**Hand-over after the visit to the students' robotics club**

The club wants a small floating robot boat that collects litter, to show the public how bottles could be cleared from a river. They need one boat, and no series will follow. It must be cheap.

It will run on a calm indoor pool of fresh water, with splashing but no waves. The "bottles" are floating dummies of 55 x 20 x 14 mm, 2 g each. The boat must gather them, lift them aboard and keep them until someone empties it by hand. One lift carries up to 22 g and takes no more than 3 s.

A student steers from a laptop by radio, using live pictures. The boat must turn on the spot, and the camera must see the place where the dummies are picked up.

The club lends these things and wants them back unharmed:
- a teaching-kit controller, 112 x 72 x 40 mm, with six AA cells, three motor outputs, and pin holes at 8 mm pitch in its sides
- the kit's own 9 V geared motors, which are not sealed
- a camera phone, 116 x 49 x 10 mm

Limits, ready to run:
- at most 620 mm long, 380 mm wide and 340 mm high, for the transport crate
- at most 2 kg
- floats in 70 mm of water
- at least 30 mm from the water to the hull's edge, also with a full lift
- stays afloat if swamped
- stands on a flat table between runs without a cradle
- cells changed at the poolside without tools

The work goes to a teaching workshop used to light cutting and model making. It cannot mould anything as large as a hull, and its labour is students' evenings.

## Design

**Three motor outputs**

The controller drives three motors, and that settles most of the layout. Turning on the spot takes either two propellers side by side or one propeller that swivels. The swivel would use two outputs as well, and would need a turning joint in a drive that runs under water. A single propeller with a rudder also takes two, and it turns the boat only while driving it ahead. I take two propellers, 288 mm apart. The third motor does all the collecting, so whatever herds the dummies has to be fixed.

That gives two mesh wings at the bow, about 290 mm across, with a scoop between them. The wings are plaster mesh with a 5 mm pitch, so water passes and a 14 mm dummy does not. Each is tied to the frame at one corner, and eight stay cords hold the rest.

**A hull that nobody has to mould**

Two foam floats would carry the boat. At 50 mm draught, 1.7 kg needs 34,000 mm² of plan area, or two floats of 300 x 57 mm. But they would need a bridge, a tray for the catch and some guard against spray. A household basin in polypropylene, 335 x 228 x 90 mm, gives all of this ready made, and its rim stands 8 mm above my deck.

I estimate 1.7 kg afloat and 53 mm of draught, which leaves 37 mm to the rim. Near the waterline each further millimetre carries about 55 g.

Four layers of 20 mm foam board fill the bowl in steps. Together they hold about 2.6 litres. A swamped boat of 1.7 kg therefore still floats, with the water near 66 mm above the basin's floor and the deck at 82 mm. The top layer is cut 0.8 mm oversize at each side and wedges itself in. The basin needs no holes. Spray drains through a gap at each side of the deck and is poured out.

**Frame**

The motors and the controller take kit pins at 8 mm pitch. Cut or printed brackets would have to copy that pattern and would be scrap afterwards. Kit beams, pins and cross axles fit directly and come apart again. The frame is pinned to the deck by 22 upright axles, each pushed 16 mm into the foam through a 3 mm countersunk pilot. Their grip is untested, so the boat is lifted by the basin's rim.

**Dry motors, wet propellers**

The motors are not sealed, so the drive hubs sit 97 mm above the water. A column of gears on one 15-hole beam goes down to each propeller. Gears of 40, 24, 24, 24, 24 and 8 teeth, module 1, fall on whole holes: 32 + 24 + 24 + 24 + 16 = 120 mm. They step the speed up by 40/8 = 5, from 170 to 850 rpm unloaded.

I expect about 0.2 N from each propeller. At the motor's own speed, thrust would fall with the square, to 0.2/25 = 0.008 N. The rated torque at the propeller is 0.17/5 x 0.65 = 0.022 N m if 35% is lost in the column. The water asks an estimated 0.002 N m.

The propellers are 56 mm across their rings and have three blades. The rings end 2 mm above the level of the basin's floor, so the boat can stand on a table, and their top 5 mm runs in air. One is left-handed and one right-handed, so that going ahead both throw spray outboard. As there is one of each, they are printed in resin. Each is glued to a kit bush that grips the axle.

**Getting the dummies over the rim**

A motor directly on the scoop's axle is the simplest lift. But its drum is 40 mm wide, the way aboard is only 72 mm, and the motor would hang ahead of the rim in the spray. I put it in the tower instead, hub down, and let it wind two cords.

The scoop turns on an axle 29 mm ahead of the rim and 29 mm above the water. Lowered, its lip lies about 22 mm under water at the corners and 34 mm in the middle. Raised through 120.7 degrees, it leans 31 degrees past upright. The catch slides down the mesh, over a film on the arms and on to a foam nose. The nose falls aft at 8 degrees into a hold lined with crumpled film.

With the catch in the middle of the scoop, its moment is at most 0.022 x 9.81 x 125 mm = 27 N mm. With the scoop's own weight I estimate 46 N mm. The cords' lever is smallest at the bottom, 9.4 mm, so the two cords together then need no more than 46/9.4 = 4.9 N. On a spool of 3.5 mm radius that is 0.017 N m, against 0.17 N m rated. The stroke takes 578 degrees of the hub, or 1.6 s at 360 degrees a second.

The winch's axle is the weak piece. At rated torque each cord pulls 0.17/2/0.0035 = 24 N, 20 mm outside the hub. With a section modulus of 7.7 mm³, and no help from the beam beside the hub, that is 24 x 20/7.7, about 62 MPa, close to the yield of acetal. A normal lift gives about 6 MPa. If one cord catches, it takes the whole pull and the stress doubles to about 125 MPa, past yield. So before release the controller's cap must come down to a quarter of the rated torque, 0.043 N m. One cord alone then gives about 31 MPa, and the lift must be timed again at that cap. The controller must also cut the motor when the encoder lags.

There is no brake. The scoop is held up under power and falls back by its weight. At the bottom a pin on each arm lands on a half bush on its hanger, at the top another pin meets the hanger itself, and the encoder is homed gently at the upper stop.

**Where the phone looks**

The phone leans in a cradle on the tower, with its lens 226 mm above the water and looking 52.5 degrees down. Its axis meets the water 226/tan 52.5 = 173 mm ahead of the lens, which is over the scoop. Two stub axles carry its back and one cross axle lies over its screen. Against splashes it sits in a clear bag of 0.1 mm film, and a cap of the same film is taped over the bag's mouth.

**Splashes, leads and cells**

The controller stands 3.3 mm clear of the deck on four posts. These are clamped through the top foam to two beams in a window of the next layer. A film hood covers it, drawn warm over a wooden block so that its corners are closed, with a hole cut to size for each of the three plugs. A flat film seals round the battery lid. Three six-core leads leave its forward end, loop up behind the tower and drop to the motors.

**Building it**

The posts go up through the deck, and the lower layers are stuck on below. The foam is pressed into the basin, then the pads, nose and lining are stuck down. The frame is built on the bench round the lift motor and lowered with eight of its upright axles into their pilots; the other fourteen are then pushed down through its beams. After it come the drives, propellers, controller, its cage of beams, two stacks of spare beams on the port quarter, the cradle, the phone in its bag, the scoop and the wings.

For new cells, unplug the leads, pull off the four keepers by hand, and lift off the cage and then the controller.

**Check against the brief**

- Length 548 mm of 620, width 344 mm of 380, height 306 mm of 340: met.
- Mass 1.7 kg of 2 kg: met by estimate; to be weighed.
- Floats in 70 mm of water: met by estimate, at 53 mm.
- 30 mm to the hull's edge: 37 mm by estimate when level. A full scoop trims the boat about 1.5 degrees, which leaves about 32 mm at the bow. Some 100 g of extra mass would use up that margin, so this is to be measured afloat.
- Afloat when swamped: met on volume; its stability then is to be tested.
- Stands on a table: met, but a rock of about 1 degree puts a propeller ring on the table. A 4 mm pad under the basin's floor, still to be added, would lift the rings to 6 mm.
- 22 g in 3 s: met by calculation, at 1.6 s plus the start and stop. A second stroke is a lift of its own, and again takes 1.6 s.
- Gathering and keeping dummies: gathering is to be tested, and keeping a full lift is missed as yet. The boom's rails lie on the outer sides of the hangers, and so do the bent beams that tie the two together. Rails on the inner sides, with short beams inside their ends, would leave 40 mm, where a dummy could pass only lengthwise and could jam. The hangers' inner faces are 72 mm apart, which is wider than a dummy's longest diagonal, √(55² + 20² + 14²) = 60.2 mm, and the two haul cords leave 63 mm between them. The cords' guides are only 56 mm apart, but their tops lie 16 mm lower than the film on the raised arms' knees. The test must show whether a dummy that drops crosswise can catch on them. Some dummies may need a second stroke. No real bottle fits. The hold is too shallow for a full lift: 22/2 = 11 dummies on its floor of 54 x 72 mm pile at least 11 x 55 x 20 x 14/(54 x 72) = 44 mm high, and the beams beside it end 24 mm above the deck. The hold needs higher sides of mesh, which aren't drawn yet.
- Steering from a laptop with live pictures: the controller has Bluetooth and the phone sends the pictures, taken through its clear cap; range, delay and sharpness are to be tested.
- Turning on the spot: two independent drives provide it; to be tested.
- Camera view: met, with its axis over the scoop.
- Cells without tools: met.
- Loaned parts unharmed: missed as yet, because of the motors. Nothing is cut or drilled, and the films are only taped on. A hood folded from flat film would leave a 4 mm gap at each corner, and one notch for all three plugs would be 42 mm wide, so the hood is drawn in one piece and fits round each plug. The phone has its bag. But splashes remain a risk to the three motors, which are not sealed, and the lift motor's hub sits just above the deck. Before release, and before any loaned part goes near the pool, the motors need film covers of their own. It has still to be worked out how a cover closes round a turning axle and between the beams that hold the motor, and the model doesn't have these covers yet. Hood, bag and covers are first to be splashed with blotting paper in place of the loaned parts. Covers keep heat in, so the temperature of the motors and the phone has to be checked over a long run.
- Cheap: not costed. Most of it is kit, sheet and one basin. But the beams, pins and gears aren't among the loans, so they must be priced, or the club asked for them.
- Workshop: foam, mesh and flat film need only light cutting. The hood has to be drawn warm over its block, and the scoop's acetal root block cut and drilled. Whether it has a resin printer for the propellers is to be asked, and the evenings are to be counted.

design.py (build123d, millimetres) builds the pieces and their assembly, and ends with product, the parts list, where each made piece names the folder of its shop programs. Its other words: bodies: what moves as one, the first standing still; joins: how the copies of a body hold; joints: a tree, each at 0 in the pose drawn; stops: copies that meet at the end of a range; couples: gears, screws, belts and cables; cables: drawn only; order: each copy with the way it comes from, and how far; show: about six seconds of the product at work; yearly: how many are made in a year; spec: the ratings, loads, sizes and flows of such a product; drives: what moves each axis; tools: tool points with their payload. Part 1 of 3:

FILE: design.py
"""Floating bottle-collecting boat robot: a foam-decked tub under a frame of kit beams, with two geared
propeller legs, a scoop that a winch hauls up, two mesh wings and a phone for an eye. Bow toward -y, port side +x."""
import math
from collections import defaultdict, namedtuple
from contextlib import contextmanager

from build123d import *


X, Y, Z = Vector(1, 0, 0), Vector(0, 1, 0), Vector(0, 0, 1)
SIDES = {"port": 1, "starboard": -1}
ON_FLOOR = (Align.CENTER, Align.CENTER, Align.MIN)

# ---- Kit system: holes, pins and cross axles mate with the LEGO Technic standard
P = 8                                         # hole pitch, and the step from layer to layer
BEAM_W, BEAM_T, THIN_T = 7.4, 7.8, 3.8
HOLE = 4.9                                    # grips a friction pin, lets an axle run
CBORE, CBORE_DEPTH = 6.2, 0.9
POCKET_W, POCKET_RING, POCKET_WEB = 5.8, 7.2, 1.4     # the waisted pockets between a moulded beam's holes
CROSS_SPAN, CROSS_ARM = 4.9, 1.8              # cross hole, with square corners for the axle's square-shouldered arms
AXLE_SPAN, AXLE_ARM = 4.8, 1.84               # 0.04 tight: more would craze the ABS round the hole
AXLE_STOP_D, AXLE_STOP_T = 5.9, 0.8           # the head of a stop axle lies in a counterbore
PIN_D, PIN_BORE, PIN_SLIT, COLLAR_D, COLLAR_T = 4.98, 3.2, 0.8, 5.9, 1.4
PIN_LIP_D, PIN_LIP_L, PIN_SLIT_L = 5.2, 0.7, 5                                # the lip springs out into the far counterbore
LEAD_IN = 0.3
BEND = math.degrees(math.atan2(4, 3))         # the kit's 3-4-5 bend
DIAGONAL_SLOT = 7                             # between centres, in a double-bent beam
BUSH_WAIST, BUSH_FLANGE, HALF_BUSH_T, BUSH_NOTCH = 6.2, 1.2, 3.8, 1.4
BLOCK_POCKET, BLOCK_POCKET_XS = (1.4, 4.6, 0.8), (1.6, 3.7)      # a rib between two pockets, on each face of a cross block
JOINER_STOP = 0.2                             # the web in the middle of an axle joiner
TOOTH_REACH, TOOTH_TIP_R, TOOTH_TIP_T = 20, 1, 2.5

# ---- Kit gears, module 1: a toothed rim on a thin web, with a boss round each hole
MODULE, BACKLASH, GEAR_FACE, GEAR_RIM, GEAR_WEB, HOLE_BOSS = 1, 0.15, 4, 1.4, 1.6, 6.6
Gear = namedtuple("Gear", "teeth shift boss holes crosses")
INNER_HOLES = [(x * P / 2, y * P / 2) for x in (1, -1) for y in (1, -1)]
OUTER_HOLES = [(3 * x, y) for x, y in INNER_HOLES] + [(x, 3 * y) for x, y in INNER_HOLES]
GEAR_40 = Gear(40, 0, BEAM_W, INNER_HOLES + OUTER_HOLES, [(0, 0), (P, 0), (0, P), (-P, 0), (0, -P)])
GEAR_24 = Gear(24, -0.15, BEAM_W, INNER_HOLES, [(0, 0)])
GEAR_8 = Gear(8, 0.15, 6, [], [(0, 0)])       # under water, ahead of the propeller's hub

# ---- Propeller
RING_D, RING_WALL, RING_W = 56, 1, 5
PROP_HUB_D, PROP_HUB_T, PROP_STEM_D, PROP_L, PROP_SOCKET = 16, 8, 10, 20, 16
PROP_PLAY = 0.3                               # round the bush that is glued into the stem and grips the axle
PROP_GROOVE = (10, 0.6)                       # a ring on the hub's face: diameter, width and depth
BLADES = 3                                    # left-handed to port, right-handed to starboard: going ahead, their tops throw outboard
BLADE_ROWS = [(6, 5, 1.8, 45), (17, 7, 1.3, 30), (27, 9, 1, 22)]      # radius, chord, thickness, pitch angle

# ---- Hull: a household basin, round at the bow and squarer at the stern
TUB_W, TUB_H, BOW_Y, STERN_Y, BOW_R, STERN_R = 228, 90, -166, 169, 96, 80
TUB_WALL, TUB_FLOOR, FLOOR_R = 1.2, 2, 30
# The bowl's outside: height, and how far it lies inside the rim's edge at the sides
BOWL = [(0, 78, 112, 104), (20, 48, 68, 62), (40, 21, 32, 28), (60, 11, 13, 12), (85, 10, 10, 10)]
RIM_W, RIM_R, RIM_DEPTH, LIP_H, LIP_T = 12, 4, 6, 9, 1.4
SCALLOP_R, SCALLOP_DEPTH, SCALLOPS = 22, 1.3, 44
RIM_Z, LAYER_T, DECK_SQUEEZE = TUB_H, 20, 0.8             # four layers of foam board fill it, and the top one is wedged in
LAYER_ZS = [TUB_FLOOR + k * LAYER_T for k in range(4)]
DECK_Z, LAYER_PLAY = LAYER_ZS[-1] + LAYER_T, 0.5
WELL_X, WELLS, FOAM_R = 90, {1: (14, 72), -1: (46, 114)}, 12      # gaps between the top layer and each side
PAD_T = 8
PINK_PAD = [(65, -99), (83, -99), (83, -119), (73, -131), (65, -131)]
PAD_R = 3
NOSE_W, NOSE_AFT, NOSE_FRONT, NOSE_R = 36, -142, -189, 8
NOSE_HEEL, NOSE_SLOPE = 2, 8                  # it falls aft, so that the catch slides into the hold
NOSE_SEAM, NOSE_SEAM_X = 0.6, 3
NOSE_PAD_L = 10
FILM_T, ARM_FILM, ARM_FILM_DROP = 0.3, (55, 28), 11       # the arms' film runs on over the knee, and ends above the cross bar
# The hold's crumpled lining: y, half width, and its heights over the nose or the deck from starboard to port. Its finer wrinkles are left out
LINING = [(-188, 17, (3, 5, 2, 4, 2, 4, 3, 5, 2)),
          (-184, 18, (5, 0, 0, 0, 0, 0, 0, 2, 4)),
          (-172, 19, (9, 0, 0, 0, 0, 0, 0, 1, 6)),
          (-158, 24, (6, 12, 0, 0, 0, 0, 0, 0, 7)),
          (NOSE_AFT, 27, (13, 5, 9, 0, 0, 0, 0, 0, 8)),
          (-130, 27, (13, 21, 10, 15, 5, 7, 4, 6, 14)),
          (-119, 27, (19, 9, 20, 8, 14, 3, 7, 2, 13)),
          (-107, 27, (11, 17, 6, 15, 5, 11, 1, 8, 16)),
          (-95, 27, (16, 5, 12, 3, 10, 0, 0, 4, 10)),
          (-83, 26, (8, 11, 3, 6, 1, 0, 0, 7, 14)),
          (-70, 25, (15, 10, 14, 9, 13, 10, 14, 11, 16))]
HOOD_DROP, KEY_RISE, PLUG_ROOM = 22, 0.6, 0.05
LID_FILM = (66, 104)                          # it is stuck to the lid, laps over its seam all round, and comes off with it
TARGET, TARGET_R, TARGET_AT, TARGET_TURN = (20, 55, 14), 3, (4, -154), -15
ROOT_BLOCK, ROOT_V, ROOT_HOLE_DROP, ROOT_HOLE = (55, 10), 9, 4.2, 4.7      # the black block at the scoop's root, the depth of its V, and the hole that grips its axle

# ---- Plaster mesh off the roll. Its strands shear, so a sheet takes a double curve: each is a Bezier patch, with its poles in rows from aft to fore
MESH_T, MESH_PITCH, STRAND = 0.6, 5, 1
Net = namedtuple("Net", "poles cells")
WINGS = {1: Net([[(116, -74, 90), (125, -93, 106), (137, -110, 128), (154, -137, 136), (158, -142, 167)],      # each row from the lower edge to the upper
                 [(115, -104, 46), (114, -118, 77), (123, -136, 103), (135, -156, 125), (147, -173, 148)],
                 [(80, -127, 26), (96, -147, 57), (110, -165, 86), (119, -183, 112), (129, -203, 136)],
                 [(42, -155, 57), (76, -176, 63), (92, -195, 82), (98, -212, 106), (105, -230, 129)],
                 [(45, -200, 71), (57, -197, 80), (62, -224, 84), (69, -237, 107), (79, -256, 120)]], (29, 22)),
         -1: Net([[(-118, -88, 78), (-128, -106, 103), (-137, -129, 134), (-133, -151, 171), (-130, -178, 204)],
                  [(-103, -117, 33), (-112, -132, 84), (-117, -156, 123), (-119, -180, 154), (-122, -201, 186)],
                  [(-79, -137, 25), (-95, -161, 78), (-102, -187, 110), (-106, -210, 139), (-116, -236, 169)],
                  [(-62, -160, 84), (-73, -189, 77), (-87, -216, 96), (-93, -238, 121), (-96, -265, 148)],
                  [(-45, -194, 119), (-46, -211, 50), (-72, -232, 78), (-81, -265, 104), (-74, -284, 127)]], (28, 28))}
WING_KNOT = (5, 4.4)                          # from the middle of a hanger's hole to the strand that is tied there: outboard, and across the hanger
WING_PULL = {1: 0.4, -1: 0}                   # the strand is pulled outboard, hard against its tie
# The scoop's port half, from its edge to its keel, counted from the foot of the root: it is gathered under the block, and bellies between the tines
SCOOP_POLES = [[(26, -3, 9), (13, -3, 5), (0, -3, -10)],
               [(48, -27, 14), (34, -27, 1), (0, -27, -40)],
               [(54, -75, 18), (33, -75, 4), (0, -75, -50)],
               [(50, -125, 11), (32, -132, 2), (0, -132, -30)],
               [(42, -138, 8), (30, -158, 0), (0, -158, -12)]]
SCOOP_NET = Net([[*[(-x, y, z) for x, y, z in row], *row[-2::-1]] for row in SCOOP_POLES], (30, 21))
SCOOP_TIES = {"Root tie": 7, "Tine tie": 13}  # the rows of windows that they pass through
CORD_D, STRAND_ROOM = 0.8, 0.7
CORD_LIE = CORD_D / 2 + 0.1                   # from an edge to the middle of the cord that runs round it

# ---- Servo motor (NXT), hub at the origin, neck along -x, ribs toward +y
HUB_D, HUB_FLANGE, HUB_CORE = 23, 4, 10
NECK_R, NECK_T, SERVO_WALL = 12, 23, 1.2
SERVO_OUTLINE = [(0, NECK_R), (-38, NECK_R), (-47, 4), (-47, -5), (-72, -5), (-72, -24), (-42, -32), (-29, -NECK_R), (0, -NECK_R)]
RIB_HOLES = [(-k * P, 0) for k in (6, 7, 8)]
MOUNT_HOLES = [(-k * P, -2 * P) for k in (1, 2, 3)]
DRUM_AT, DRUM_D, DRUM_T = (-7 * P, -3 * P), 36, 39.6
SEAM, DRUM_CAP, DRUM_RING = 0.4, 5, 28        # width and depth of a moulding's seam; the cap and the ring on each end of the drum
BULGE_R, BULGE_T = 9.8, 30
SERVO_TAIL, TAIL_SIZE = -11 * P, 20
RIB_OUTLINE = [(-43, -10), (-44, BEAM_W / 2), (-66, BEAM_W / 2), (-77, -8), (-77, -16)]
SERVO_SCREWS, SCREW_HEAD, SCREW_SUNK = [(-13, 8), (-13, -8), (-37, 8)], (2.4, 0.8), 1.2
CAN_D, CAN_TOP, CAN_BORE, ARMATURE_D, ROTOR_SHAFT, GEAR_PIN = 24.4, 11.4, 15.6, 15, 2, 1.5
SOCKET, PLUG, PLUG_OUT = (9.7, 6.9, 12), (9.75, 6.8, 21), 9     # 6P6C latching plug: width, height, length
LATCH = 3

# ---- Controller (NXT), origin under its middle, motor sockets toward -y
BRICK_W, BRICK_L, BRICK_H, BRICK_SPLIT, BRICK_WALL, BRICK_R, BRICK_EDGE = 72, 112, 39, 21, 1.6, 5, 4
BRICK_Y, BRICK_HOLE_Z, BRICK_HOLES = 9 * P, 12, (0, P, 3 * P, 4 * P)
DISPLAY, DISPLAY_Y, KEY_Y, KEY, ARROW_X, BACK_KEY, BACK_KEY_Y = (42, 27), -17, 13, 10, 13, (10, 6), 25
SOCKET_Z, MOTOR_SOCKETS, USB_X, SENSOR_SOCKETS = 27, (22.5, 7.5, -7.5), -23, (22.5, 7.5, -7.5, -22.5)
CELL_D, CELL_L, CELL_STEP, CELLS, CELL_Z, BAY_W = 14.3, 50.3, 14.8, 6, 9, 54   # AA cells
BOARD_T = 1.6
BRICK_BAND, BRICK_STEP = 8, 0.8               # both socket ends lie a step below the face

# ---- Phone, origin at the foot of its back; it is solid inside
PHONE_W, PHONE_L, PHONE_T, PHONE_R, PHONE_SLOPE = 49, 116, 10, 9, 37.5
PHONE_BACK_R, PHONE_FRONT_R = 2.5, 1.2
SCREEN, SCREEN_Y, KEYPAD, KEYPAD_Y = (38, 50), 78, (8.4, 6.4), 19
CAMERA_Y, CAMERA_BEZEL, LENS_X, FLASH_X, COVER_Y = 102, (18, 10), -4, 4.5, 90      # the battery cover ends under the camera
EARPIECE, EARPIECE_Y, FRONT_LENS_X = (14, 2), PHONE_L - 7, 14
BAG_T, BAG_L, BAG_DEPTH = 0.1, PHONE_L + 0.6, PHONE_T + 0.2      # the phone's bag: its film, and the room inside for the keys that stand proud
BAG_MOUTH, CAP_LAP = 94, 6                    # the bag ends short of the lens, and its cap laps over it

# ---- Stations of the frame
SILL_Z = RIM_Z + 1.5 * P
CROSS_Z, AFT_CROSS_Y, FORE_CROSS_Y = SILL_Z + P, P, -3 * P
SIDE_X, FENCE_X = 14 * P, 11 * P
SPINE_X, UPRIGHT_X, SILL_X, BOOM_X, BRACE_X = (k * P for k in range(2, 7))
FORE_UPRIGHT_Y, AFT_UPRIGHT_Y = -6 * P, -2 * P
WAIST_Z, HEAD_Z = SILL_Z + 8 * P, SILL_Z + 14 * P
WINCH_Z, SPINE_PIN_Z = SILL_Z - P, SILL_Z + P  # the lift motor stands in the tower, hub down
HUB_X, HUB_Y, HUB_Z = 18 * P, 6 * P, SILL_Z + 6 * P
LEG_GEARS = [(4, GEAR_24), (7, GEAR_24), (10, GEAR_24), (13, GEAR_24), (15, GEAR_8)]      # holes from the hub down to each gear, 5 to 1; behind the leg's beam
ANCHOR_DEPTH, ANCHOR_PILOT, ANCHOR_LEAD = 2 * P, 3, 5.5      # the upright axles in the foam, and their countersunk pilots
POST_X, POST_YS = 5 * P, (BRICK_Y + 2 * P, BRICK_Y + 5 * P)  # the controller's four posts
BACKING_POCKET = (100, 44)                    # they are clamped through the top layer to two beams in a window of the next
BRICK_Z = DECK_Z + BEAM_T + HALF_BUSH_T + BEAM_W / 2 - BRICK_HOLE_Z      # on its bushes it stands 3.3 clear of the deck
STILT_Y = -10 * P                              # two stilts stand under the frame's centre of gravity
STAY_SLOPE, STAY_SPLAY, FOOT_SPLAY = 51.5, 5, 4
STAY_BUSHES = {1: (4, 8), -1: (8, 5)}          # the holes of each strut's yellow and grey bush
FENCE_HOLES = range(4, 10)
CRADLE_Y, CRADLE_Z, POST_LENGTHS, POST_HOLE = -P, HEAD_Z + 2 * P, (8, 7), 7
LINK_HEAD = Vector(0, FORE_UPRIGHT_Y - P, HEAD_Z + math.sqrt(3 ** 2 - 1) * P)      # the top of the link that rises between the cradle's arms
STACKS = [(Vector(90, 104, 0), 180, -1), (Vector(92, 84, 0), 180 - BEND / 2, 1)]   # first hole, heading, hand
PIVOT_HOLE, BRACE_HOLE, WING_HOLES = 9, 4, {1: 10, -1: 5}    # in a hanger, counted down from the rail's end
GUIDE_R, HAUL_R = 2 * P, 3 * P                 # from the scoop's axle to each haul cord's guide, and to its knot on the arm
STOP_PIN_TURN = 30                             # the pin in each arm's tail meets its stop with the corner of one arm
DEAD_TURNS = 3                                 # they stay on the spool, and the axle pinches the cord's end in the spool's cross hole
ARM_HEADING = 270 - BEND
TOOTH_TOE_IN = 12

# ---- Motor cables, from the controller's plugs up behind the tower and down to each motor; and the wings' stay cords
CABLE_D = 3.5
CABLE_LOOPS = {"port": [(22.5, -1.5, 116), (22, -4, 127), (15, -2, 152), (20, 0, 175), (38, 2, 179), (52, 4, 157), (48, 9, 136),
                        (39, 20, 127), (35, 33, 126.5), (38.5, 44.5, 126)],
               "starboard": [(7.5, -1.5, 116), (11, -4, 127), (28, 4, 147), (40, 8, 175), (30, 7, 205), (3, 7, 216), (-25, 7, 207), (-42, 6, 167), (-43, 9, 139),
                             (-38, 20, 128), (-35, 33, 126.5), (-38.5, 44.5, 126)],
               "lift": [(-7.5, -1.5, 116), (-8.5, -4, 127), (-15, -1, 146), (-21, 2, 174), (-16, 2, 194), (-7, -3, 202), (-1, -13, 203.5), (0, -21, 199.5)]}
# Each stay: its side, the crossing of the wing's strands, and the knot on the frame
STAY_CORDS = [(-1, (1, 26), (-76, -121, 187)), (-1, (25, 26), (-40, -190, 145)), (-1, (25, 10), (-40, -156, 161)), (-1, (1, 17), (-53, -168, 158)),
              (-1, (1, 6), (-76, -71, 163)), (1, (20, 16), (46, -188, 123)), (1, (1, 3), (90, -88, 130)), (1, (1, 12), (90, -96, 134))]


def heading(degrees):
    """A direction in the boat's centre plane, counted from aft toward up."""
    return Vector(0, math.cos(math.radians(degrees)), math.sin(math.radians(degrees)))


def polar(radius, degrees):
    return Vector(radius * math.cos(math.radians(degrees)), radius * math.sin(math.radians(degrees)))


def angle_of(v, axis=Z):
    return math.degrees(math.atan2(v.Y, v.X) if axis is Z else math.atan2(v.Z, v.Y))


def apex(a, from_a, b, from_b, axis):
    """Where two bars pinned at a and b meet, to the left of a-b as seen against the axis."""
    span, way = (b - a).length, (b - a).normalized()
    foot = (from_a ** 2 - from_b ** 2 + span ** 2) / (2 * span)
    return a + way * foot + axis.cross(way) * math.sqrt(from_a ** 2 - foot ** 2)


def meshed(angle, teeth, toward, other_teeth):
    """The angle of a gear that lies in direction `toward` from one that stands at `angle`."""
    return toward + 180 + (180 - (angle - toward) * teeth) / other_teeth


# ---- Boom and lift, in the centre plane
BOOM_ROOT, STRUT_FOOT = Vector(0, -9 * P, HEAD_Z), Vector(0, -14 * P, SILL_Z)
STRUT_HEAD = apex(STRUT_FOOT, 10 * P, BOOM_ROOT, 12 * P, X)
RAIL_WAY, STRUT_WAY = (STRUT_HEAD - BOOM_ROOT).normalized(), (STRUT_HEAD - STRUT_FOOT).normalized()
RAIL_END = BOOM_ROOT + RAIL_WAY * 16 * P
HANGER_WAY = heading(angle_of(RAIL_WAY, X) + BEND)
PIVOT = RAIL_END + HANGER_WAY * PIVOT_HOLE * P
KNEE = PIVOT + heading(ARM_HEADING) * 4 * P
TINE_Z = KNEE.Z - 5 * P
SCOOP_FOOT = Vector(0, KNEE.Y, TINE_Z)
WINCH, GUIDE = Vector(0, FORE_UPRIGHT_Y, WINCH_Z), PIVOT - HANGER_WAY * GUIDE_R
SPOOL_R = (BUSH_WAIST + CORD_D) / 2           # spool, guide and knot are all bushes
# The swing ends where the pin that carries each knot meets the front of its hanger, before the scoop can fall over backward
SCOOP_SWING = round(ARM_HEADING - angle_of(-HANGER_WAY, X) - math.degrees(math.asin((BEAM_W + AXLE_SPAN) / 2 / HAUL_R)), 1)


def haul_way(swing):
    """A haul cord leaves the spool's underside, runs over the guide and ends on the arm's bush: its two straights, and its length."""
    knot, span = PIVOT + heading(ARM_HEADING - swing) * HAUL_R, GUIDE - WINCH
    first = angle_of(span, X) % 360 - math.degrees(math.asin(2 * SPOOL_R / span.length))
    last = angle_of(knot - GUIDE, X) % 360 + math.degrees(math.asin(SPOOL_R / (knot - GUIDE).length))
    start = WINCH + heading(first + 90) * SPOOL_R
    if last < first:                          # near the top it lifts off the guide
        return [(start, knot)], (knot - start).length
    straights = [(start, GUIDE + heading(first - 90) * SPOOL_R), (GUIDE + heading(last - 90) * SPOOL_R, knot)]
    return straights, sum((b - a).length for a, b in straights) + SPOOL_R * math.radians(last - first)


LIFT_RANGE = round(math.degrees((haul_way(0)[1] - haul_way(SCOOP_SWING)[1]) / SPOOL_R))

# ---- The phone leans on the two stub axles of the cradle, and the cross axle lies over its screen
PHONE_UP, PHONE_FACE = heading(180 - PHONE_SLOPE), heading(90 - PHONE_SLOPE)
PHONE_FOOT = Vector(0, CRADLE_Y - BEAM_W / 2 - PHONE_FRONT_R - (PHONE_UP * (PHONE_FRONT_R - BAG_T) + PHONE_FACE * (BAG_DEPTH + BAG_T - PHONE_FRONT_R)).Y,
                    HEAD_Z + BEAM_W / 2 + PHONE_BACK_R - (PHONE_UP + PHONE_FACE).Z * (PHONE_BACK_R - BAG_T))
AXLE_REACH = (AXLE_ARM * PHONE_FACE.Y + math.sqrt(AXLE_SPAN ** 2 - AXLE_ARM ** 2) * PHONE_FACE.Z) / 2

# ---- Servo gear train, 48:1: centre, then (teeth, module, from z, to z) of each toothing
Wheel = namedtuple("Wheel", "piece at toothings")
SECOND_AT, THIRD_AT, FOURTH_AT = Vector(-14.85, 0), Vector(-25.2, 0), Vector(-25.2, 0) + polar(12, 197)
FIFTH_AT = FOURTH_AT + polar(10.8, 260)
SIXTH_AT = apex(Vector(DRUM_AT), 8, FIFTH_AT, 14, -Z)
FIRST_STAGE = (0.4, 12, 13.6)
SERVO_TRAIN = [Wheel("Servo hub", Vector(), [(20, 0.9, -3, 3)]),
               Wheel("Servo idler 13", SECOND_AT, [(13, 0.9, -3, 3)]),
               Wheel("Servo gear 10 20", THIRD_AT, [(10, 0.9, -3, 3.2), (20, 0.8, 3.2, 6.2)]),
               Wheel("Servo gear 10 27", FOURTH_AT, [(10, 0.8, 3.2, 6.6), (27, 0.6, 6.6, 9.4)]),
               Wheel("Servo gear 9 40", FIFTH_AT, [(9, 0.6, 6.6, 12), (40, *FIRST_STAGE)]),
               Wheel("Servo idler 30", SIXTH_AT, [(30, *FIRST_STAGE)]),
               Wheel("Servo rotor", Vector(DRUM_AT), [(10, *FIRST_STAGE)]),
               Wheel("Servo encoder wheel", Vector(DRUM_AT) - X * 8.4, [(32, *FIRST_STAGE)])]
ENCODER_WINDOWS = 12


# ================================================================ kit beams
Beam = namedtuple("Beam", "corners holes pockets slots")   # a hole: (place, angle of its cross, or None if round)


def beam_plan(legs, crosses=()):
    """legs: (length, heading) of each; crosses: {number of the hole: turn of its cross}. A leg off the pitch has a slot."""
    corners, holes, pockets, slots = [Vector()], [(Vector(), 0)], [], []
    for length, angle in legs:
        start, count = corners[-1], round(length / P)
        corners.append(start + polar(length, angle))
        if abs(length - count * P) > 0.1:
            slots.append((start + polar(length / 2, angle), angle))
            holes.append((corners[-1], angle))
            continue
        holes += [(start + polar(k * P, angle), angle) for k in range(1, count + 1)]
        pockets += [(start + polar((k + 0.5) * P, angle), angle) for k in range(count)]
    keyed = {k % len(holes): turn for k, turn in dict(crosses).items()}
    return Beam(corners, [(at, angle + keyed[k] if k in keyed else None) for k, (at, angle) in enumerate(holes)], pockets, slots)


BOTH_ENDS, DOUBLE_BEND = {0: 0, -1: 0}, [(2 * P, 0), (2 * P * math.sqrt(2), 45), (6 * P, 90)]
BEAMS = {f"beam_{n}": beam_plan([((n - 1) * P, 0)]) for n in (3, 5, 7, 9, 11, 13, 15)} | {
    "bent_4x4": beam_plan([(3 * P, 0), (3 * P, BEND)], BOTH_ENDS),
    "bent_4x6": beam_plan([(5 * P, 0), (3 * P, BEND)], BOTH_ENDS),
    "scoop_arm": beam_plan([(6 * P, 0), (2 * P, BEND)], BOTH_ENDS),
    "angle_3x5": beam_plan([(4 * P, 0), (2 * P, 90)]),
    "double_bent": beam_plan(DOUBLE_BEND, BOTH_ENDS),
    **{f"thin_{n}": beam_plan([((n - 1) * P, 0)], BOTH_ENDS) for n in (2, 3, 4)}}
BLOCKS = {"cross_block": 1, "long_cross_block": 2}        # the number of pin holes


def cross_sketch(span=CROSS_SPAN, arm=CROSS_ARM):
    with BuildSketch() as cross:
        Rectangle(span, arm)
        Rectangle(arm, span)
    return cross.sketch


def pin_bore(length=BEAM_T):
    """What a pin hole takes away: the bore, and at each end a counterbore for the pin's collar or lip."""
    with BuildPart() as bore:
        Cylinder(HOLE / 2, length)
        with Locations((0, 0, (length - CBORE_DEPTH) / 2), (0, 0, (CBORE_DEPTH - length) / 2)):
            Cylinder(CBORE / 2, CBORE_DEPTH)
    return bore.part


def beam_outline(plan):
    with BuildSketch() as outline:
        for a, b in zip(plan.corners, plan.corners[1:]):
            SlotCenterPoint((a + b) / 2, b, BEAM_W)
    return outline.sketch


def plain_beam(plan, thickness):
    outline, cross, bore = beam_outline(plan), cross_sketch(), pin_bore(thickness)
    with BuildPart() as part:
        with BuildSketch():
            add(outline)
            for at, turn in plan.holes:
                if turn is not None:
                    with Locations(at):
                        add(cross, rotation=turn, mode=Mode.SUBTRACT)
            for at, turn in plan.slots:
                with Locations(at):
                    SlotCenterToCenter(DIAGONAL_SLOT, HOLE, rotation=turn, mode=Mode.SUBTRACT)
        extrude(amount=thickness / 2, both=True)
        with Locations(*[at for at, turn in plan.holes if turn is None]):
            add(bore, mode=Mode.SUBTRACT)
    return part.part


def beam(plan):
    """A moulded beam of the kit: pocketed from both faces, down to a web in the middle."""
    plain, depth = plain_beam(plan, BEAM_T), (BEAM_T - POCKET_WEB) / 2
    with BuildSketch() as pocket:
        Rectangle(P, POCKET_W)
        with GridLocations(P, 1, 2, 1):
            Circle(POCKET_RING / 2, mode=Mode.SUBTRACT)
    with BuildPart() as part:
        add(plain)
        with BuildSketch(Plane.XY.offset(POCKET_WEB / 2), Plane.XY.offset(-BEAM_T / 2)):
            with Locations(*[Pos(at) * Rot(0, 0, turn) for at, turn in plan.pockets]):
                add(pocket.sketch)
        extrude(amount=depth, mode=Mode.SUBTRACT)
    return part.part


def make_beam_3():
    return beam(BEAMS["beam_3"])


def make_beam_5():
    return beam(BEAMS["beam_5"])


def make_beam_7():
    return beam(BEAMS["beam_7"])


def make_beam_9():
    return beam(BEAMS["beam_9"])


def make_beam_11():
    return beam(BEAMS["beam_11"])


def make_beam_13():
    return beam(BEAMS["beam_13"])


def make_beam_15():
    return beam(BEAMS["beam_15"])


def make_bent_4x4():
    return beam(BEAMS["bent_4x4"])


def make_bent_4x6():
    return beam(BEAMS["bent_4x6"])


def make_scoop_arm():
    return beam(BEAMS["scoop_arm"])


def make_angle_3x5():
    return beam(BEAMS["angle_3x5"])


def make_double_bent():
    return beam(BEAMS["double_bent"])


def make_thin_beam(holes):
    return plain_beam(BEAMS[f"thin_{holes}"], THIN_T)


# ================================================================ bought connectors
def block_outline(holes):
    """Seen along z: square at the cross hole, round at the far end."""
    with BuildSketch() as outline:
        with Locations((-BEAM_W / 2, 0)):
            Rectangle(holes * P + BEAM_W / 2, BEAM_W, align=(Align.MIN, Align.CENTER))
        with Locations((holes * P, 0)):
            Circle(BEAM_W / 2)
    return outline.sketch


def block(holes):
    """A cross hole along y at the origin, then pin holes along z."""
    outline, cross, bore = block_outline(holes), cross_sketch(), pin_bore()
    with BuildPart() as part:
        extrude(outline, amount=BEAM_T / 2, both=True)
        fillet(part.edges().filter_by(Axis.Y).group_by(Axis.X)[0], BEAM_W / 2)
        with BuildSketch(Plane.XZ):
            add(cross)
        extrude(amount=BEAM_W, both=True, mode=Mode.SUBTRACT)
        with Locations(*[(k * P, 0) for k in range(1, holes + 1)]):
            add(bore, mode=Mode.SUBTRACT)
        length, width, depth = BLOCK_POCKET
        with Locations(*[(x, 0, side * BEAM_T / 2) for x in BLOCK_POCKET_XS for side in (1, -1)]):
            Box(length, width, 2 * depth, mode=Mode.SUBTRACT)
    return part.part


def make_cross_block():
    return block(BLOCKS["cross_block"])


def make_long_cross_block():
    return block(BLOCKS["long_cross_block"])


def spool(length):
    cross = cross_sketch()
    with BuildPart() as part:
        Cylinder(BUSH_WAIST / 2, length)
        with Locations((0, 0, (length - BUSH_FLANGE) / 2), (0, 0, (BUSH_FLANGE - length) / 2)):
            Cylinder(BEAM_W / 2, BUSH_FLANGE)
        extrude(cross, amount=length, both=True, mode=Mode.SUBTRACT)
    return part.part


def make_bush():
    """One flange has four notches."""
    plain = spool(BEAM_T)
    with BuildPart() as part:
        add(plain)
        with BuildSketch(Plane.XY.offset(BEAM_T / 2)):
            with PolarLocations(BEAM_W / 2, 4, start_angle=45):
                Rectangle(BEAM_W - BUSH_WAIST - 0.2, BUSH_NOTCH)
        extrude(amount=-BUSH_FLANGE, mode=Mode.SUBTRACT)
    return part.part


def make_half_bush():
    return spool(HALF_BUSH_T)


def make_joiner():
    """It takes an axle's end from each side."""
    cross = cross_sketch()
    with BuildPart() as part:
        Cylinder(BEAM_W / 2, P + BEAM_T)
        chamfer(part.edges().filter_by(GeomType.CIRCLE), LEAD_IN)
        with BuildSketch(Plane.XY.offset(JOINER_STOP / 2), Plane.XY.offset(-P - JOINER_STOP / 2)):
            add(cross)
        extrude(amount=P, mode=Mode.SUBTRACT)
    return part.part


def tooth_outline():
    with BuildSketch() as outline:
        with BuildLine():
            ThreePointArc((0, BEAM_W / 2), (-BEAM_W / 2, 0), (0, -BEAM_W / 2))
            TangentArc((0, -BEAM_W / 2), (TOOTH_REACH, -TOOTH_TIP_R), tangent=(1, 0))
            Line((TOOTH_REACH, -TOOTH_TIP_R), (TOOTH_REACH, TOOTH_TIP_R))
            TangentArc((0, BEAM_W / 2), (TOOTH_REACH, TOOTH_TIP_R), tangent=(1, 0))
        make_face()
    return outline.sketch


def make_tooth():
    """A pointed ornament on a cross hole; its back falls toward the tip."""
    outline, cross, base, top = tooth_outline(), cross_sketch(), -BEAM_T / 2, BEAM_T / 2
    with BuildPart() as part:
        with BuildSketch(Plane.XY.offset(base)):
            add(outline)
            add(cross, mode=Mode.SUBTRACT)
        extrude(amount=BEAM_T)
        with BuildSketch(Plane.XZ):
            with BuildLine():
                TangentArc((BEAM_W / 2, top), (TOOTH_REACH, base + TOOTH_TIP_T), tangent=(1, 0))
                Polyline((TOOTH_REACH, base + TOOTH_TIP_T), (TOOTH_REACH, BEAM_T), (BEAM_W / 2, BEAM_T), (BEAM_W / 2, top))
            make_face()
        extrude(amount=BEAM_W, both=True, mode=Mode.SUBTRACT)
    return part.part


# ================================================================ bought pins and axles
def pin_shank(length):
    """The slotted, springy half of a friction pin, along +z."""
    with BuildPart() as part:
        Cylinder(PIN_D / 2, length - 0.2, align=ON_FLOOR)
        with Locations((0, 0, length - 0.2 - PIN_LIP_L)):
            Cylinder(PIN_LIP_D / 2, PIN_LIP_L, align=ON_FLOOR)
        chamfer(part.edges().sort_by(Axis.Z)[-1], LEAD_IN)
        Cylinder(PIN_BORE / 2, length, align=ON_FLOOR, mode=Mode.SUBTRACT)
        with Locations((0, 0, length)):
            Box(PIN_SLIT, P, 2 * PIN_SLIT_L, mode=Mode.SUBTRACT)
    return part.part


def cross_shank(length):
    """A cross axle along +z: its square-shouldered arms run out to a circle, and it has a lead-in at each end."""
    cross = cross_sketch(P, AXLE_ARM)
    with BuildPart() as part:
        Cylinder(AXLE_SPAN / 2, length, align=ON_FLOOR)
        chamfer(part.edges().filter_by(GeomType.CIRCLE), LEAD_IN)
        extrude(cross, amount=length, mode=Mode.INTERSECT)
    return part.part


def collared(upper):
    lower = pin_shank(P)
    with BuildPart() as part:
        Cylinder(COLLAR_D / 2, COLLAR_T)
        Cylinder(PIN_BORE / 2, COLLAR_T, mode=Mode.SUBTRACT)
        add(lower, rotation=(180, 0, 0))
        add(upper)
    return part.part


def make_friction_pin():
    return collared(pin_shank(P))


def make_long_pin():
    return collared(pin_shank(2 * P))


def make_axle_pin(modules):
    shank, lower = cross_shank(modules * P - 0.2), pin_shank(P)
    with BuildPart() as part:
        add(shank)
        add(lower, rotation=(180, 0, 0))
        with Locations((0, 0, -COLLAR_T / 2)):
            Cylinder(COLLAR_D / 2, COLLAR_T / 2, align=ON_FLOOR)
    return part.part


def make_axle(modules):
    return cross_shank(modules * P - 0.2)


def make_stop_axle(modules):
    shank = make_axle(modules)
    with BuildPart() as part:
        add(shank)
        Cylinder(AXLE_STOP_D / 2, AXLE_STOP_T, align=ON_FLOOR)
    return part.part


# ================================================================ gears and propeller
def gear_sketch(teeth, module=MODULE, shift=0.0):
    """Involute teeth of 20 degrees, the first one on +x."""
    pitch, pressure = teeth * module / 2, math.radians(20)
    base, tip, root = pitch * math.cos(pressure), pitch + module * (1 + shift), pitch - module * (1.25 - shift)
    involute = lambda a: math.tan(a) - a
    at_pitch = (math.pi / 2 + 2 * shift * math.tan(pressure) - BACKLASH) / teeth
    half = lambda r: math.degrees(at_pitch + involute(pressure) - involute(math.acos(min(base / r, 1))))
    start = max(base, root)
    flank = [start, (start + tip) / 2, tip]
    with BuildSketch() as outline:
        with BuildLine():
            for k in range(teeth):
                mid, following = 360 * k / teeth, 360 * (k + 1) / teeth
                for side in (-1, 1):
                    ThreePointArc(*[polar(r, mid + side * half(r)) for r in flank])
                    if start > root:
                        Line(polar(root, mid + side * half(root)), polar(start, mid + side * half(start)))
                Line(polar(tip, mid - half(tip)), polar(tip, mid + half(tip)))
                Line(polar(root, mid + half(root)), polar(root, following - half(root)))
        make_face()
    return outline.sketch


def gear(g):
    teeth, cross = gear_sketch(g.teeth, shift=g.shift), cross_sketch()
    with BuildPart() as part:
        extrude(teeth, amount=GEAR_FACE / 2, both=True)
        if g.holes:
            with BuildSketch(Plane.XY.offset(GEAR_WEB / 2), Plane.XY.offset(-GEAR_WEB / 2 - GEAR_FACE)):
                Circle(MODULE * (g.teeth / 2 - 1.25) - GEAR_RIM)
            extrude(amount=GEAR_FACE, mode=Mode.SUBTRACT)
        with BuildSketch():
            with Locations(*g.crosses):
                Circle(g.boss / 2)
            if g.holes:
                with Locations(*g.holes):
                    Circle(HOLE_BOSS / 2)
        extrude(amount=BEAM_T / 2, both=True)
        with BuildSketch():
            with Locations(*g.crosses):
                add(cross)
            if g.holes:
                with Locations(*g.holes):
                    Circle(HOLE / 2)
        extrude(amount=BEAM_T, both=True, mode=Mode.SUBTRACT)
    return part.part


def make_gear_8():
    return gear(GEAR_8)


def make_gear_24():
    return gear(GEAR_24)


def make_gear_40():
    return gear(GEAR_40)


def make_propeller():
    """Three twisted blades between a hub and a ring; the stem's socket opens toward -z."""
    middle = PROP_L - PROP_HUB_T / 2
    with BuildPart() as blade:
        for radius, chord, thickness, pitch in BLADE_ROWS:
            with BuildSketch(Plane.YZ.offset(math.sqrt(radius ** 2 - (chord / 2 if radius > PROP_HUB_D else 0) ** 2) + 1)):
                with Locations((0, middle)):
                    SlotOverall(chord, thickness, rotation=pitch)
        loft()
        Cylinder(RING_D / 2 - RING_WALL / 2, 2 * PROP_L, mode=Mode.INTERSECT)
    with BuildPart() as part:
        with Locations((0, 0, middle)):
            Cylinder(PROP_HUB_D / 2, PROP_HUB_T)
            fillet(part.edges().sort_by(Axis.Z)[-1], 1.5)
        with BuildSketch(Plane.XY.offset(middle)):
            Circle(RING_D / 2)
            Circle(RING_D / 2 - RING_WALL, mode=Mode.SUBTRACT)
        extrude(amount=RING_W / 2, both=True)
        with PolarLocations(0, BLADES):
            add(blade.part)
        Cylinder(PROP_STEM_D / 2, middle, align=ON_FLOOR)
        Cylinder((BEAM_W + PROP_PLAY) / 2, (P + BEAM_T) / 2, align=ON_FLOOR, mode=Mode.SUBTRACT)
        Cylinder(AXLE_SPAN / 2 + PROP_PLAY, PROP_SOCKET, align=ON_FLOOR, mode=Mode.SUBTRACT)
        ring, groove = PROP_GROOVE
        with BuildSketch(Plane.XY.offset(PROP_L)):
            Circle((ring + groove) / 2)
            Circle((ring - groove) / 2, mode=Mode.SUBTRACT)
        extrude(amount=-groove, mode=Mode.SUBTRACT)
    return part.part


def make_left_propeller():
    right = make_propeller()
    with BuildPart() as part:
        add(right)
        mirror(about=Plane.XZ, mode=Mode.REPLACE)
    return part.part


# ================================================================ hull
def hull_outline(side=0.0, bow=0.0, stern=0.0):
    """The rim's edge from above, or what lies so far inside it."""
    with BuildSketch() as outline:
        with Locations((0, BOW_Y + bow)):
            Rectangle(TUB_W - 2 * side, STERN_Y - stern - BOW_Y - bow, align=(Align.CENTER, Align.MIN))
        fillet(outline.vertices().group_by(Axis.Y)[0], max(BOW_R - side, FLOOR_R))
        fillet(outline.vertices().group_by(Axis.Y)[-1], max(STERN_R - side, FLOOR_R))
    return outline.sketch


def bowl(inset=0.0, rise=0.0):
    """A round bilge, and over it a straight wall."""
    sections = [Pos(0, 0, z + rise) * hull_outline(*(size + inset for size in sizes)) for z, *sizes in BOWL]
    with BuildPart() as part:
        loft(sections[:-1])
        loft(sections[-2:])
    return part.part


def rolled_rim():
    """Its section is drawn inward from the rim's edge, and carried round each corner and along each straight."""
    with BuildSketch() as section:
        Polygon((0, TUB_H - LIP_H), (0, TUB_H), (-RIM_W, TUB_H), (-RIM_W, TUB_H - RIM_DEPTH), (-LIP_T, TUB_H - RIM_DEPTH), (-LIP_T, TUB_H - LIP_H), align=None)
        fillet(section.vertices().group_by(Axis.Y)[-1], RIM_R)
    corners = [(Vector(side * (TUB_W / 2 - r), y - math.copysign(r, y)), r) for side, y, r in
               ((1, STERN_Y, STERN_R), (-1, STERN_Y, STERN_R), (-1, BOW_Y, BOW_R), (1, BOW_Y, BOW_R))]
    with BuildPart() as part:
        for quarter, (centre, radius) in enumerate(corners):
            out = polar(1, 90 * quarter)
            face = Plane(centre + out * radius, x_dir=out, z_dir=out.cross(Z)) * section.sketch
            revolve(face.faces(), Axis(centre, Z), 90)
            extrude(face.faces(), amount=(corners[quarter - 1][0] - centre).dot(out.cross(Z)), dir=out.cross(Z))
    return part.part


def scallop_centres():
    """Centres of the balls that dent the inner shoulder of the rim."""
    lift = polar(RIM_R + SCALLOP_R - SCALLOP_DEPTH, 60)
    path = hull_outline(*[RIM_W - RIM_R + lift.X] * 3).wire()
    return [path @ ((k + 0.5) / SCALLOPS) + Z * (TUB_H - RIM_R + lift.Y) for k in range(SCALLOPS)]


def make_tub():
    outside, room, rim, dents = bowl(), bowl(TUB_WALL, TUB_FLOOR), rolled_rim(), scallop_centres()
    with BuildPart() as part:
        add(outside)
        add(room, mode=Mode.SUBTRACT)
        add(rim)
        with Locations(*dents):
            Sphere(SCALLOP_R, mode=Mode.SUBTRACT)
    return part.part


def foam_pocket(size, x, y):
    with BuildSketch() as outline:
        with Locations((x, y)):
            RectangleRounded(*size, FOAM_R)
    return outline.sketch


def layer_outline(number):
    """A layer of foam, counted from the floor, fits the bowl at its lower edge. The top one has the wells, and the one under it the backing beams' window."""
    sizes = next(sizes for z, *sizes in BOWL if z + TUB_FLOOR == LAYER_ZS[number])
    board = hull_outline(*(size + TUB_WALL + (-DECK_SQUEEZE if number == 3 else LAYER_PLAY) for size in sizes))
    wells = [foam_pocket((3 * FOAM_R, aft - fore), side * (WELL_X + 1.5 * FOAM_R), (fore + aft) / 2) for side, (fore, aft) in WELLS.items()]
    gaps = {2: [foam_pocket(BACKING_POCKET, 0, sum(POST_YS) / 2)], 3: wells}.get(number, [])
    with BuildSketch() as outline:
        add(board)
        for gap in gaps:
            add(gap, mode=Mode.SUBTRACT)
    return outline.sketch


def make_layer(number):
    outline = layer_outline(number)
    with BuildPart() as part:
        extrude(outline, amount=LAYER_T)
    return part.part


def make_deck():
    """The top layer, with a pilot for each upright axle."""
    layer = make_layer(3)
    with BuildPart() as part:
        add(layer)
        for x, y, depth in anchors:
            with Locations((x, y, LAYER_T)):
                CounterSinkHole(ANCHOR_PILOT / 2, ANCHOR_LEAD / 2, depth, 90)
    return part.part


def pink_pad_outline():
    with BuildSketch() as outline:
        Polygon(*PINK_PAD[::-1], align=None)
        fillet(outline.vertices(), PAD_R)
    return outline.sketch


def make_pink_pad():
    outline = pink_pad_outline()
    with BuildPart() as part:
        extrude(outline, amount=PAD_T / 2, both=True)
    return part.part


def slab_outline(width, length, radius):
    with BuildSketch() as outline:
        RectangleRounded(width, length, radius)
    return outline.sketch


def slab(width, length, thickness, radius):
    outline = slab_outline(width, length, radius)
    with BuildPart() as part:
        extrude(outline, amount=thickness)
    return part.part


def make_nose_pad():
    return slab(NOSE_W, NOSE_PAD_L, PAD_T, PAD_R)


def nose_z(y):
    """The height of the nose's top."""
    return RIM_Z + NOSE_HEEL + (NOSE_AFT - y) * math.tan(math.radians(NOSE_SLOPE))


def nose_outline():
    """The wedge from the side: x runs aft, y up from its sole, which lies on the rim."""
    length = NOSE_AFT - NOSE_FRONT
    with BuildSketch() as outline:
        Polygon((-length, 0), (0, 0), (0, NOSE_HEEL), (-length, nose_z(NOSE_FRONT) - RIM_Z), align=None)
    return outline.sketch


def make_nose():
    outline = nose_outline()
    with BuildPart() as part:
        extrude(outline, amount=NOSE_W / 2, both=True)
        fillet(part.edges().filter_by(Axis.Y).group_by(Axis.X)[0], NOSE_R)
        with Locations(*[(NOSE_FRONT - NOSE_AFT, 0, side * NOSE_SEAM_X) for side in (1, -1)]):
            Box(2 * NOSE_SEAM, NOSE_W, NOSE_SEAM, mode=Mode.SUBTRACT)
    return part.part


def flap(width, leg, radius, thickness, angle=90):
    """A strip of film that leaves the x axis toward +y, is folded up through `angle`, and runs on for `leg`."""
    fold = Axis((0, 0, radius + thickness), X)
    with BuildPart() as part:
        with BuildSketch(Plane.XZ) as edge:
            Rectangle(width, thickness, align=(Align.CENTER, Align.MIN))
        revolve(axis=fold, revolution_arc=angle)
        extrude(edge.sketch.rotate(fold, angle), amount=leg, dir=heading(angle))
    return part.part


def make_lining():
    sections = []
    for y, half, heights in LINING:
        bed = nose_z(y) if y <= NOSE_AFT else DECK_Z
        under = [Vector(half * (2 * k / (len(heights) - 1) - 1), y, bed + height) for k, height in enumerate(heights)]
        sections.append(Face(Wire.make_polygon([*under, *[spot + Z * FILM_T for spot in reversed(under)]])))
    with BuildPart() as part:
        loft(sections, ruled=True)
    return part.part


def root_block_outline():
    """From the front, about its axle."""
    half, side = ROOT_BLOCK[0] / 2, ROOT_HOLE_DROP - ROOT_BLOCK[1]
    with BuildSketch() as outline:
        Polygon((half, ROOT_HOLE_DROP), (-half, ROOT_HOLE_DROP), (-half, side), (0, side - ROOT_V), (half, side), align=None)
    return outline.sketch


def make_root_block():
    outline = root_block_outline()
    with BuildPart() as part:
        extrude(outline, amount=PAD_T / 2, both=True)
        Cylinder(ROOT_HOLE / 2, ROOT_BLOCK[0], rotation=(0, 90, 0), mode=Mode.SUBTRACT)
    return part.part


def make_arm_film():
    """Its outer face is z = 0; it ends toward +y in the fold round the arms' knees."""
    knee = flap(ARM_FILM[0], ARM_FILM_DROP, BEAM_W / 2, FILM_T, BEND)
    with BuildPart() as part:
        Box(*ARM_FILM, FILM_T, align=(Align.CENTER, Align.MAX, Align.MIN))
        add(knee)
    return part.part


def make_splash_film():
    """The controller's hood, upside down, drawn warm over a block. It lies on the keys, closes the case's seam and all its empty sockets,
    and fits round each motor plug."""
    with BuildPart() as part:
        with BuildSketch():
            RectangleRounded(BRICK_W + 2 * FILM_T, BRICK_L + 2 * FILM_T, BRICK_R)
        extrude(amount=FILM_T + HOOD_DROP)
        fillet(part.edges().group_by(Axis.Z)[0], BRICK_EDGE + FILM_T)
        offset(amount=-FILM_T, openings=part.faces().sort_by(Axis.Z)[-1])
        with Locations(*[(x, BRICK_L / 2, FILM_T + KEY_RISE + BRICK_H - SOCKET_Z) for x in MOTOR_SOCKETS]):
            Box(PLUG[0] + 2 * PLUG_ROOM, BRICK_EDGE, PLUG[1] + 2 * PLUG_ROOM, mode=Mode.SUBTRACT)
    return part.part


def make_lid_film():
    return slab(*LID_FILM, FILM_T, PAD_R)


def make_target():
    return slab(TARGET[0], TARGET[2], TARGET[1], TARGET_R)


# ================================================================ mesh
def on_net(net, along, across):
    """A place on a sheet of mesh, counted in strands from its first pole."""
    shares = [(k * MESH_PITCH + STRAND / 2) / (cells * MESH_PITCH + STRAND) for k, cells in zip((along, across), net.cells)]
    blend = lambda spots, t: sum((Vector(p) * math.comb(len(spots) - 1, k) * t ** k * (1 - t) ** (len(spots) - 1 - k) for k, p in enumerate(spots)), Vector())
    return blend([blend(row, shares[1]) for row in net.poles], shares[0])


def window(net, i, j):
    """What one window takes out of the sheet."""
    edge = STRAND / 2 / MESH_PITCH
    corners = [on_net(net, i + a, j + b) for a, b in ((edge, edge), (1 - edge, edge), (1 - edge, 1 - edge), (edge, 1 - edge))]
    plane = Plane(on_net(net, i + 0.5, j + 0.5), z_dir=(corners[2] - corners[0]).cross(corners[3] - corners[1]))
    outline = Wire.make_polygon([corner.project_to_plane(plane) - plane.z_dir * 3 * MESH_T for corner in corners])
    return Solid.extrude(Face(outline), plane.z_dir * 6 * MESH_T)


def mesh_sheet(net, is_open):
    windows = [window(net, i, j) for i in range(net.cells[0]) for j in range(net.cells[1]) if is_open(i, j)]
    sheet = Face.make_bezier_surface(net.poles).cut(*windows)
    with BuildPart() as part:
        thicken(sheet, MESH_T, clean=False)
    return part.part


def make_wing(side):
    """White tape closes the outer row of windows all round, but for the one that it is tied by."""
    along, across = (cells - 1 for cells in WINGS[side].cells)
    return mesh_sheet(WINGS[side], lambda i, j: 0 < i < along and 0 < j < across or (i, j) == (along, 0))


def make_scoop_mesh():
    return mesh_sheet(SCOOP_NET, lambda i, j: True)

def taut_loop(posts):
    """A turn of cord drawn tight round posts, each (x, y, radius), counted anticlockwise; its knot is left out."""
    posts = [(Vector(x, y), r + CORD_LIE) for x, y, r in posts]
    spans = list(zip(posts, posts[1:] + posts[:1]))
    outward = [angle_of(b - a) - math.degrees(math.acos((ra - rb) / (b - a).length)) for (a, ra), (b, rb) in spans]
    with BuildPart() as part:
        with BuildLine() as loop:
            for k, ((a, ra), (b, rb)) in enumerate(spans):
                CenterArc(a, ra, outward[k - 1], (outward[k] - outward[k - 1]) % 360)
                straight = Line(a + polar(ra, outward[k]), b + polar(rb, outward[k]))
        with BuildSketch(Plane(straight @ 0.5, z_dir=straight % 0.5)):
            Circle(CORD_D / 2)
        sweep(path=loop.wire())
    return part.part


def cord_turns(turns):
    """Turns of haul cord on the waist of a bush."""
    with BuildPart() as part:
        with Locations(*[(0, 0, k * (CORD_D - 0.1)) for k in range(turns)]):
            Torus(SPOOL_R, CORD_D / 2)
    return part.part


def make_spool_tie():
    return cord_turns(DEAD_TURNS)


def make_haul_tie():
    return cord_turns(1)


def make_wing_tie():
    """Through a hanger's hole, which lies along x, round the hanger's edge at +y and round the wing's outermost strand."""
    face = BEAM_T / 2
    return taut_loop([(-face, HOLE / 2, 0), (face, HOLE / 2, 0), (*WING_KNOT, STRAND_ROOM), (-face, BEAM_W / 2, 0)])


def tied_strands(row):
    """The three strands of the scoop's mesh that lie over the port tine, from outboard."""
    strands = [on_net(SCOOP_NET, row + 0.5, k) for k in range(SCOOP_NET.cells[1], -1, -1)]
    middle = min(range(len(strands)), key=lambda k: abs(strands[k].X - BOOM_X))
    return strands[middle - 1:middle + 2]


def make_scoop_tie(row):
    """A taut turn of cord round a tine and the strands over it; +x is outboard."""
    outer, _, inner = ((spot.X - BOOM_X, spot.Z, STRAND_ROOM) for spot in tied_strands(row))
    shoulder = lambda side, strand: [(side * BEAM_T / 2, BEAM_W / 2, 0)] if side * strand[0] + STRAND_ROOM < BEAM_T / 2 else []
    return taut_loop([(-BEAM_T / 2, -BEAM_W / 2, 0), (BEAM_T / 2, -BEAM_W / 2, 0), *shoulder(1, outer), outer, inner, *shoulder(-1, inner)])


# ================================================================ bought servo motor
def make_servo_case():
    bore = pin_bore()
    with BuildPart() as part:
        with BuildSketch() as outline:
            Circle(NECK_R)
            Polygon(*SERVO_OUTLINE, align=None)
            fillet(outline.vertices().filter_by(lambda v: v.X < -NECK_R), 3)
        extrude(amount=NECK_T / 2, both=True)
        fillet(part.edges().group_by(Axis.Z)[0] + part.edges().group_by(Axis.Z)[-1], 1.8)
        with BuildSketch():                                       # the seam between the two shells
            add(outline.sketch)
            offset(amount=-SEAM, mode=Mode.SUBTRACT)
        extrude(amount=SEAM / 2, both=True, mode=Mode.SUBTRACT)
        with Locations(DRUM_AT):
            Cylinder(DRUM_D / 2, DRUM_T)
        fillet(part.edges().group_by(Axis.Z)[0] + part.edges().group_by(Axis.Z)[-1], 1.5)
        for across, z in ((DRUM_D, DRUM_T / 2 - DRUM_CAP), (DRUM_RING, (DRUM_T - SEAM) / 2)):
            with BuildSketch(Plane.XY.offset(z), Plane.XY.offset(-z)):
                with Locations(DRUM_AT):
                    Circle(across / 2)
                    Circle(across / 2 - SEAM, mode=Mode.SUBTRACT)
            extrude(amount=SEAM / 2, both=True, mode=Mode.SUBTRACT)
        with Locations(FIFTH_AT):
            Cylinder(BULGE_R, BULGE_T)
        with Locations((SERVO_TAIL, DRUM_AT[1])):
            Box(TAIL_SIZE, TAIL_SIZE, TAIL_SIZE, align=(Align.MIN, Align.CENTER, Align.CENTER))
        with BuildSketch(Plane.XY.offset(P), Plane.XY.offset(-P)) as ribs:
            Polygon(*RIB_OUTLINE, align=None)
            fillet(ribs.vertices().group_by(Axis.Y)[-1], 3)
        extrude(amount=BEAM_T / 2, both=True)
        with BuildSketch():
            SlotCenterPoint(MOUNT_HOLES[1], MOUNT_HOLES[0], BEAM_W)
            with Locations((MOUNT_HOLES[1][0], -NECK_R - 1)):
                Rectangle(2 * P, 5)
        extrude(amount=BEAM_T / 2, both=True)
        # seats of the hub's flanges
        with Locations((0, 0, P + HUB_FLANGE - 0.1), (0, 0, 0.1 - P - HUB_FLANGE)):
            Cylinder(NECK_R + 0.2, 2 * HUB_FLANGE + 0.2, mode=Mode.SUBTRACT)
        Cylinder(HUB_CORE / 2 + 0.05, NECK_T, mode=Mode.SUBTRACT)
        # room for the gears and the motor
        with BuildSketch():
            SlotCenterPoint((THIRD_AT.X / 2, 0), (0, 0), 2 * (NECK_R - SERVO_WALL))
        extrude(amount=P - 0.2 - SERVO_WALL, both=True, mode=Mode.SUBTRACT)
        with Locations(FOURTH_AT):
            Cylinder(BULGE_R - 0.9, NECK_T - 2 * SERVO_WALL, mode=Mode.SUBTRACT)
        with Locations(FIFTH_AT):
            Cylinder(BULGE_R - 1, BULGE_T - 2, mode=Mode.SUBTRACT)
        with Locations(DRUM_AT):
            Cylinder(DRUM_D / 2 - SERVO_WALL, DRUM_T - 2 * SERVO_WALL, mode=Mode.SUBTRACT)
        # a pin for each gear, with a shoulder on both sides of it
        for wheel in SERVO_TRAIN[1:]:
            low, high = wheel.toothings[0][2] - 0.1, wheel.toothings[-1][3] + 0.1
            over_motor = (wheel.at - Vector(DRUM_AT)).length < CAN_D / 2
            top = DRUM_T / 2 - 0.5 if over_motor else BULGE_T / 2 - 0.5 if wheel.at == FIFTH_AT else NECK_T / 2 - 0.5
            foot = CAN_TOP if over_motor else 0.5 - NECK_T / 2 - (BULGE_T - NECK_T) / 2 * (wheel.at == FIFTH_AT)
            if wheel.piece != "Servo rotor":
                for d, z0, z1 in ((GEAR_PIN, foot, top), (GEAR_PIN + 0.6, foot, low), (GEAR_PIN + 0.6, high, top)):
                    with Locations(wheel.at + Z * z0):
                        Cylinder(d / 2, z1 - z0, align=ON_FLOOR)
        with Locations(*MOUNT_HOLES, *[(x, y, z) for x, y in RIB_HOLES for z in (P, -P)]):
            add(bore, mode=Mode.SUBTRACT)
        with Locations(*[(x, y, -NECK_T / 2) for x, y in SERVO_SCREWS]):
            Cylinder(SCREW_HEAD[0] / 2, 2 * SCREW_SUNK, mode=Mode.SUBTRACT)
        with Locations((SERVO_TAIL, DRUM_AT[1])):
            Box(2 * SOCKET[2], SOCKET[1], SOCKET[0], mode=Mode.SUBTRACT)
    return part.part


def make_servo_screw():
    diameter, height = SCREW_HEAD
    recess = cross_sketch(0.6 * diameter, SEAM)
    with BuildPart() as part:
        Cylinder(diameter / 2, height, align=ON_FLOOR)
        fillet(part.edges().sort_by(Axis.Z)[-1], height / 3)
        extrude(Pos(0, 0, height) * recess, amount=-height / 2, mode=Mode.SUBTRACT)
    return part.part


def toothed(wheel):
    sketches = [(gear_sketch(teeth, module), z0, z1) for teeth, module, z0, z1 in wheel.toothings]
    with BuildPart() as part:
        for sketch, z0, z1 in sketches:
            with BuildSketch(Plane.XY.offset(z0)):
                add(sketch)
            extrude(amount=z1 - z0)
    return part.part


def make_servo_hub():
    teeth, cross = toothed(SERVO_TRAIN[0]), cross_sketch()
    with BuildPart() as part:
        with BuildSketch(Plane.XY.offset(P - 0.1), Plane.XY.offset(0.1 - P - HUB_FLANGE)):
            Circle(HUB_D / 2)
            with PolarLocations(P, 4):
                Circle(HOLE / 2, mode=Mode.SUBTRACT)
        extrude(amount=HUB_FLANGE)
        Cylinder(HUB_CORE / 2, 2 * P)
        add(teeth)
        extrude(cross, amount=2 * P, both=True, mode=Mode.SUBTRACT)
    return part.part


def make_servo_gear(number):
    teeth = toothed(SERVO_TRAIN[number])
    with BuildPart() as part:
        add(teeth)
        Cylinder(GEAR_PIN / 2 + 0.04, DRUM_T, mode=Mode.SUBTRACT)
    return part.part


def make_servo_encoder_wheel():
    wheel = make_servo_gear(-1)
    with BuildPart() as part:
        add(wheel)
        with PolarLocations(4.2, ENCODER_WINDOWS):
            Box(2, 1, DRUM_T, mode=Mode.SUBTRACT)
    return part.part


def make_servo_rotor():
    pinion, floor = toothed(SERVO_TRAIN[-2]), SERVO_WALL - DRUM_T / 2
    with BuildPart() as part:
        add(pinion)
        with Locations((0, 0, floor + 0.2)):
            Cylinder(ROTOR_SHAFT / 2, FIRST_STAGE[2] - floor, align=ON_FLOOR)
        with Locations((0, 0, floor + 1.6)):
            Cylinder(ARMATURE_D / 2, CAN_TOP - floor - 3.2, align=ON_FLOOR)
    return part.part


def make_servo_stator():
    floor = SERVO_WALL - DRUM_T / 2
    with BuildPart() as part:
        with Locations((0, 0, floor)):
            Cylinder(CAN_D / 2, CAN_TOP - floor, align=ON_FLOOR)
        with Locations((0, 0, floor + 1.5)):
            Cylinder(CAN_BORE / 2, CAN_TOP - floor - 3, align=ON_FLOOR, mode=Mode.SUBTRACT)
        Cylinder(ROTOR_SHAFT / 2 + 0.03, DRUM_T, mode=Mode.SUBTRACT)
    return part.part


def make_servo_encoder_board():
    """The small board in the drum's cap, with the light gate that looks at the encoder wheel."""
    cap = DRUM_T / 2 - SERVO_WALL
    with BuildPart() as part:
        with Locations((-6, 7, cap - 1)):
            Box(12, 9, 1, align=ON_FLOOR)
        with Locations((-8.4, 4.2, FIRST_STAGE[2] + 0.4)):
            Box(4, 3, cap - 1 - FIRST_STAGE[2] - 0.4, align=ON_FLOOR)
    return part.part


def make_plug():
    """Its nose is at the origin; the cable leaves along +z."""
    with BuildPart() as part:
        Box(*PLUG, align=ON_FLOOR)
        chamfer(part.edges().group_by(Axis.Z)[0], LEAD_IN)
        with Locations((0, PLUG[1] / 2, SOCKET[2] + 0.5)):
            Box(LATCH, LATCH, PLUG_OUT - LATCH, align=ON_FLOOR)
    return part.part


# ================================================================ bought controller
CELL_YS = [(k - (CELLS - 1) / 2) * CELL_STEP for k in range(CELLS)]
BAY_L, BAY_H = CELLS * CELL_STEP, CELL_Z + CELL_D / 2 + 0.2
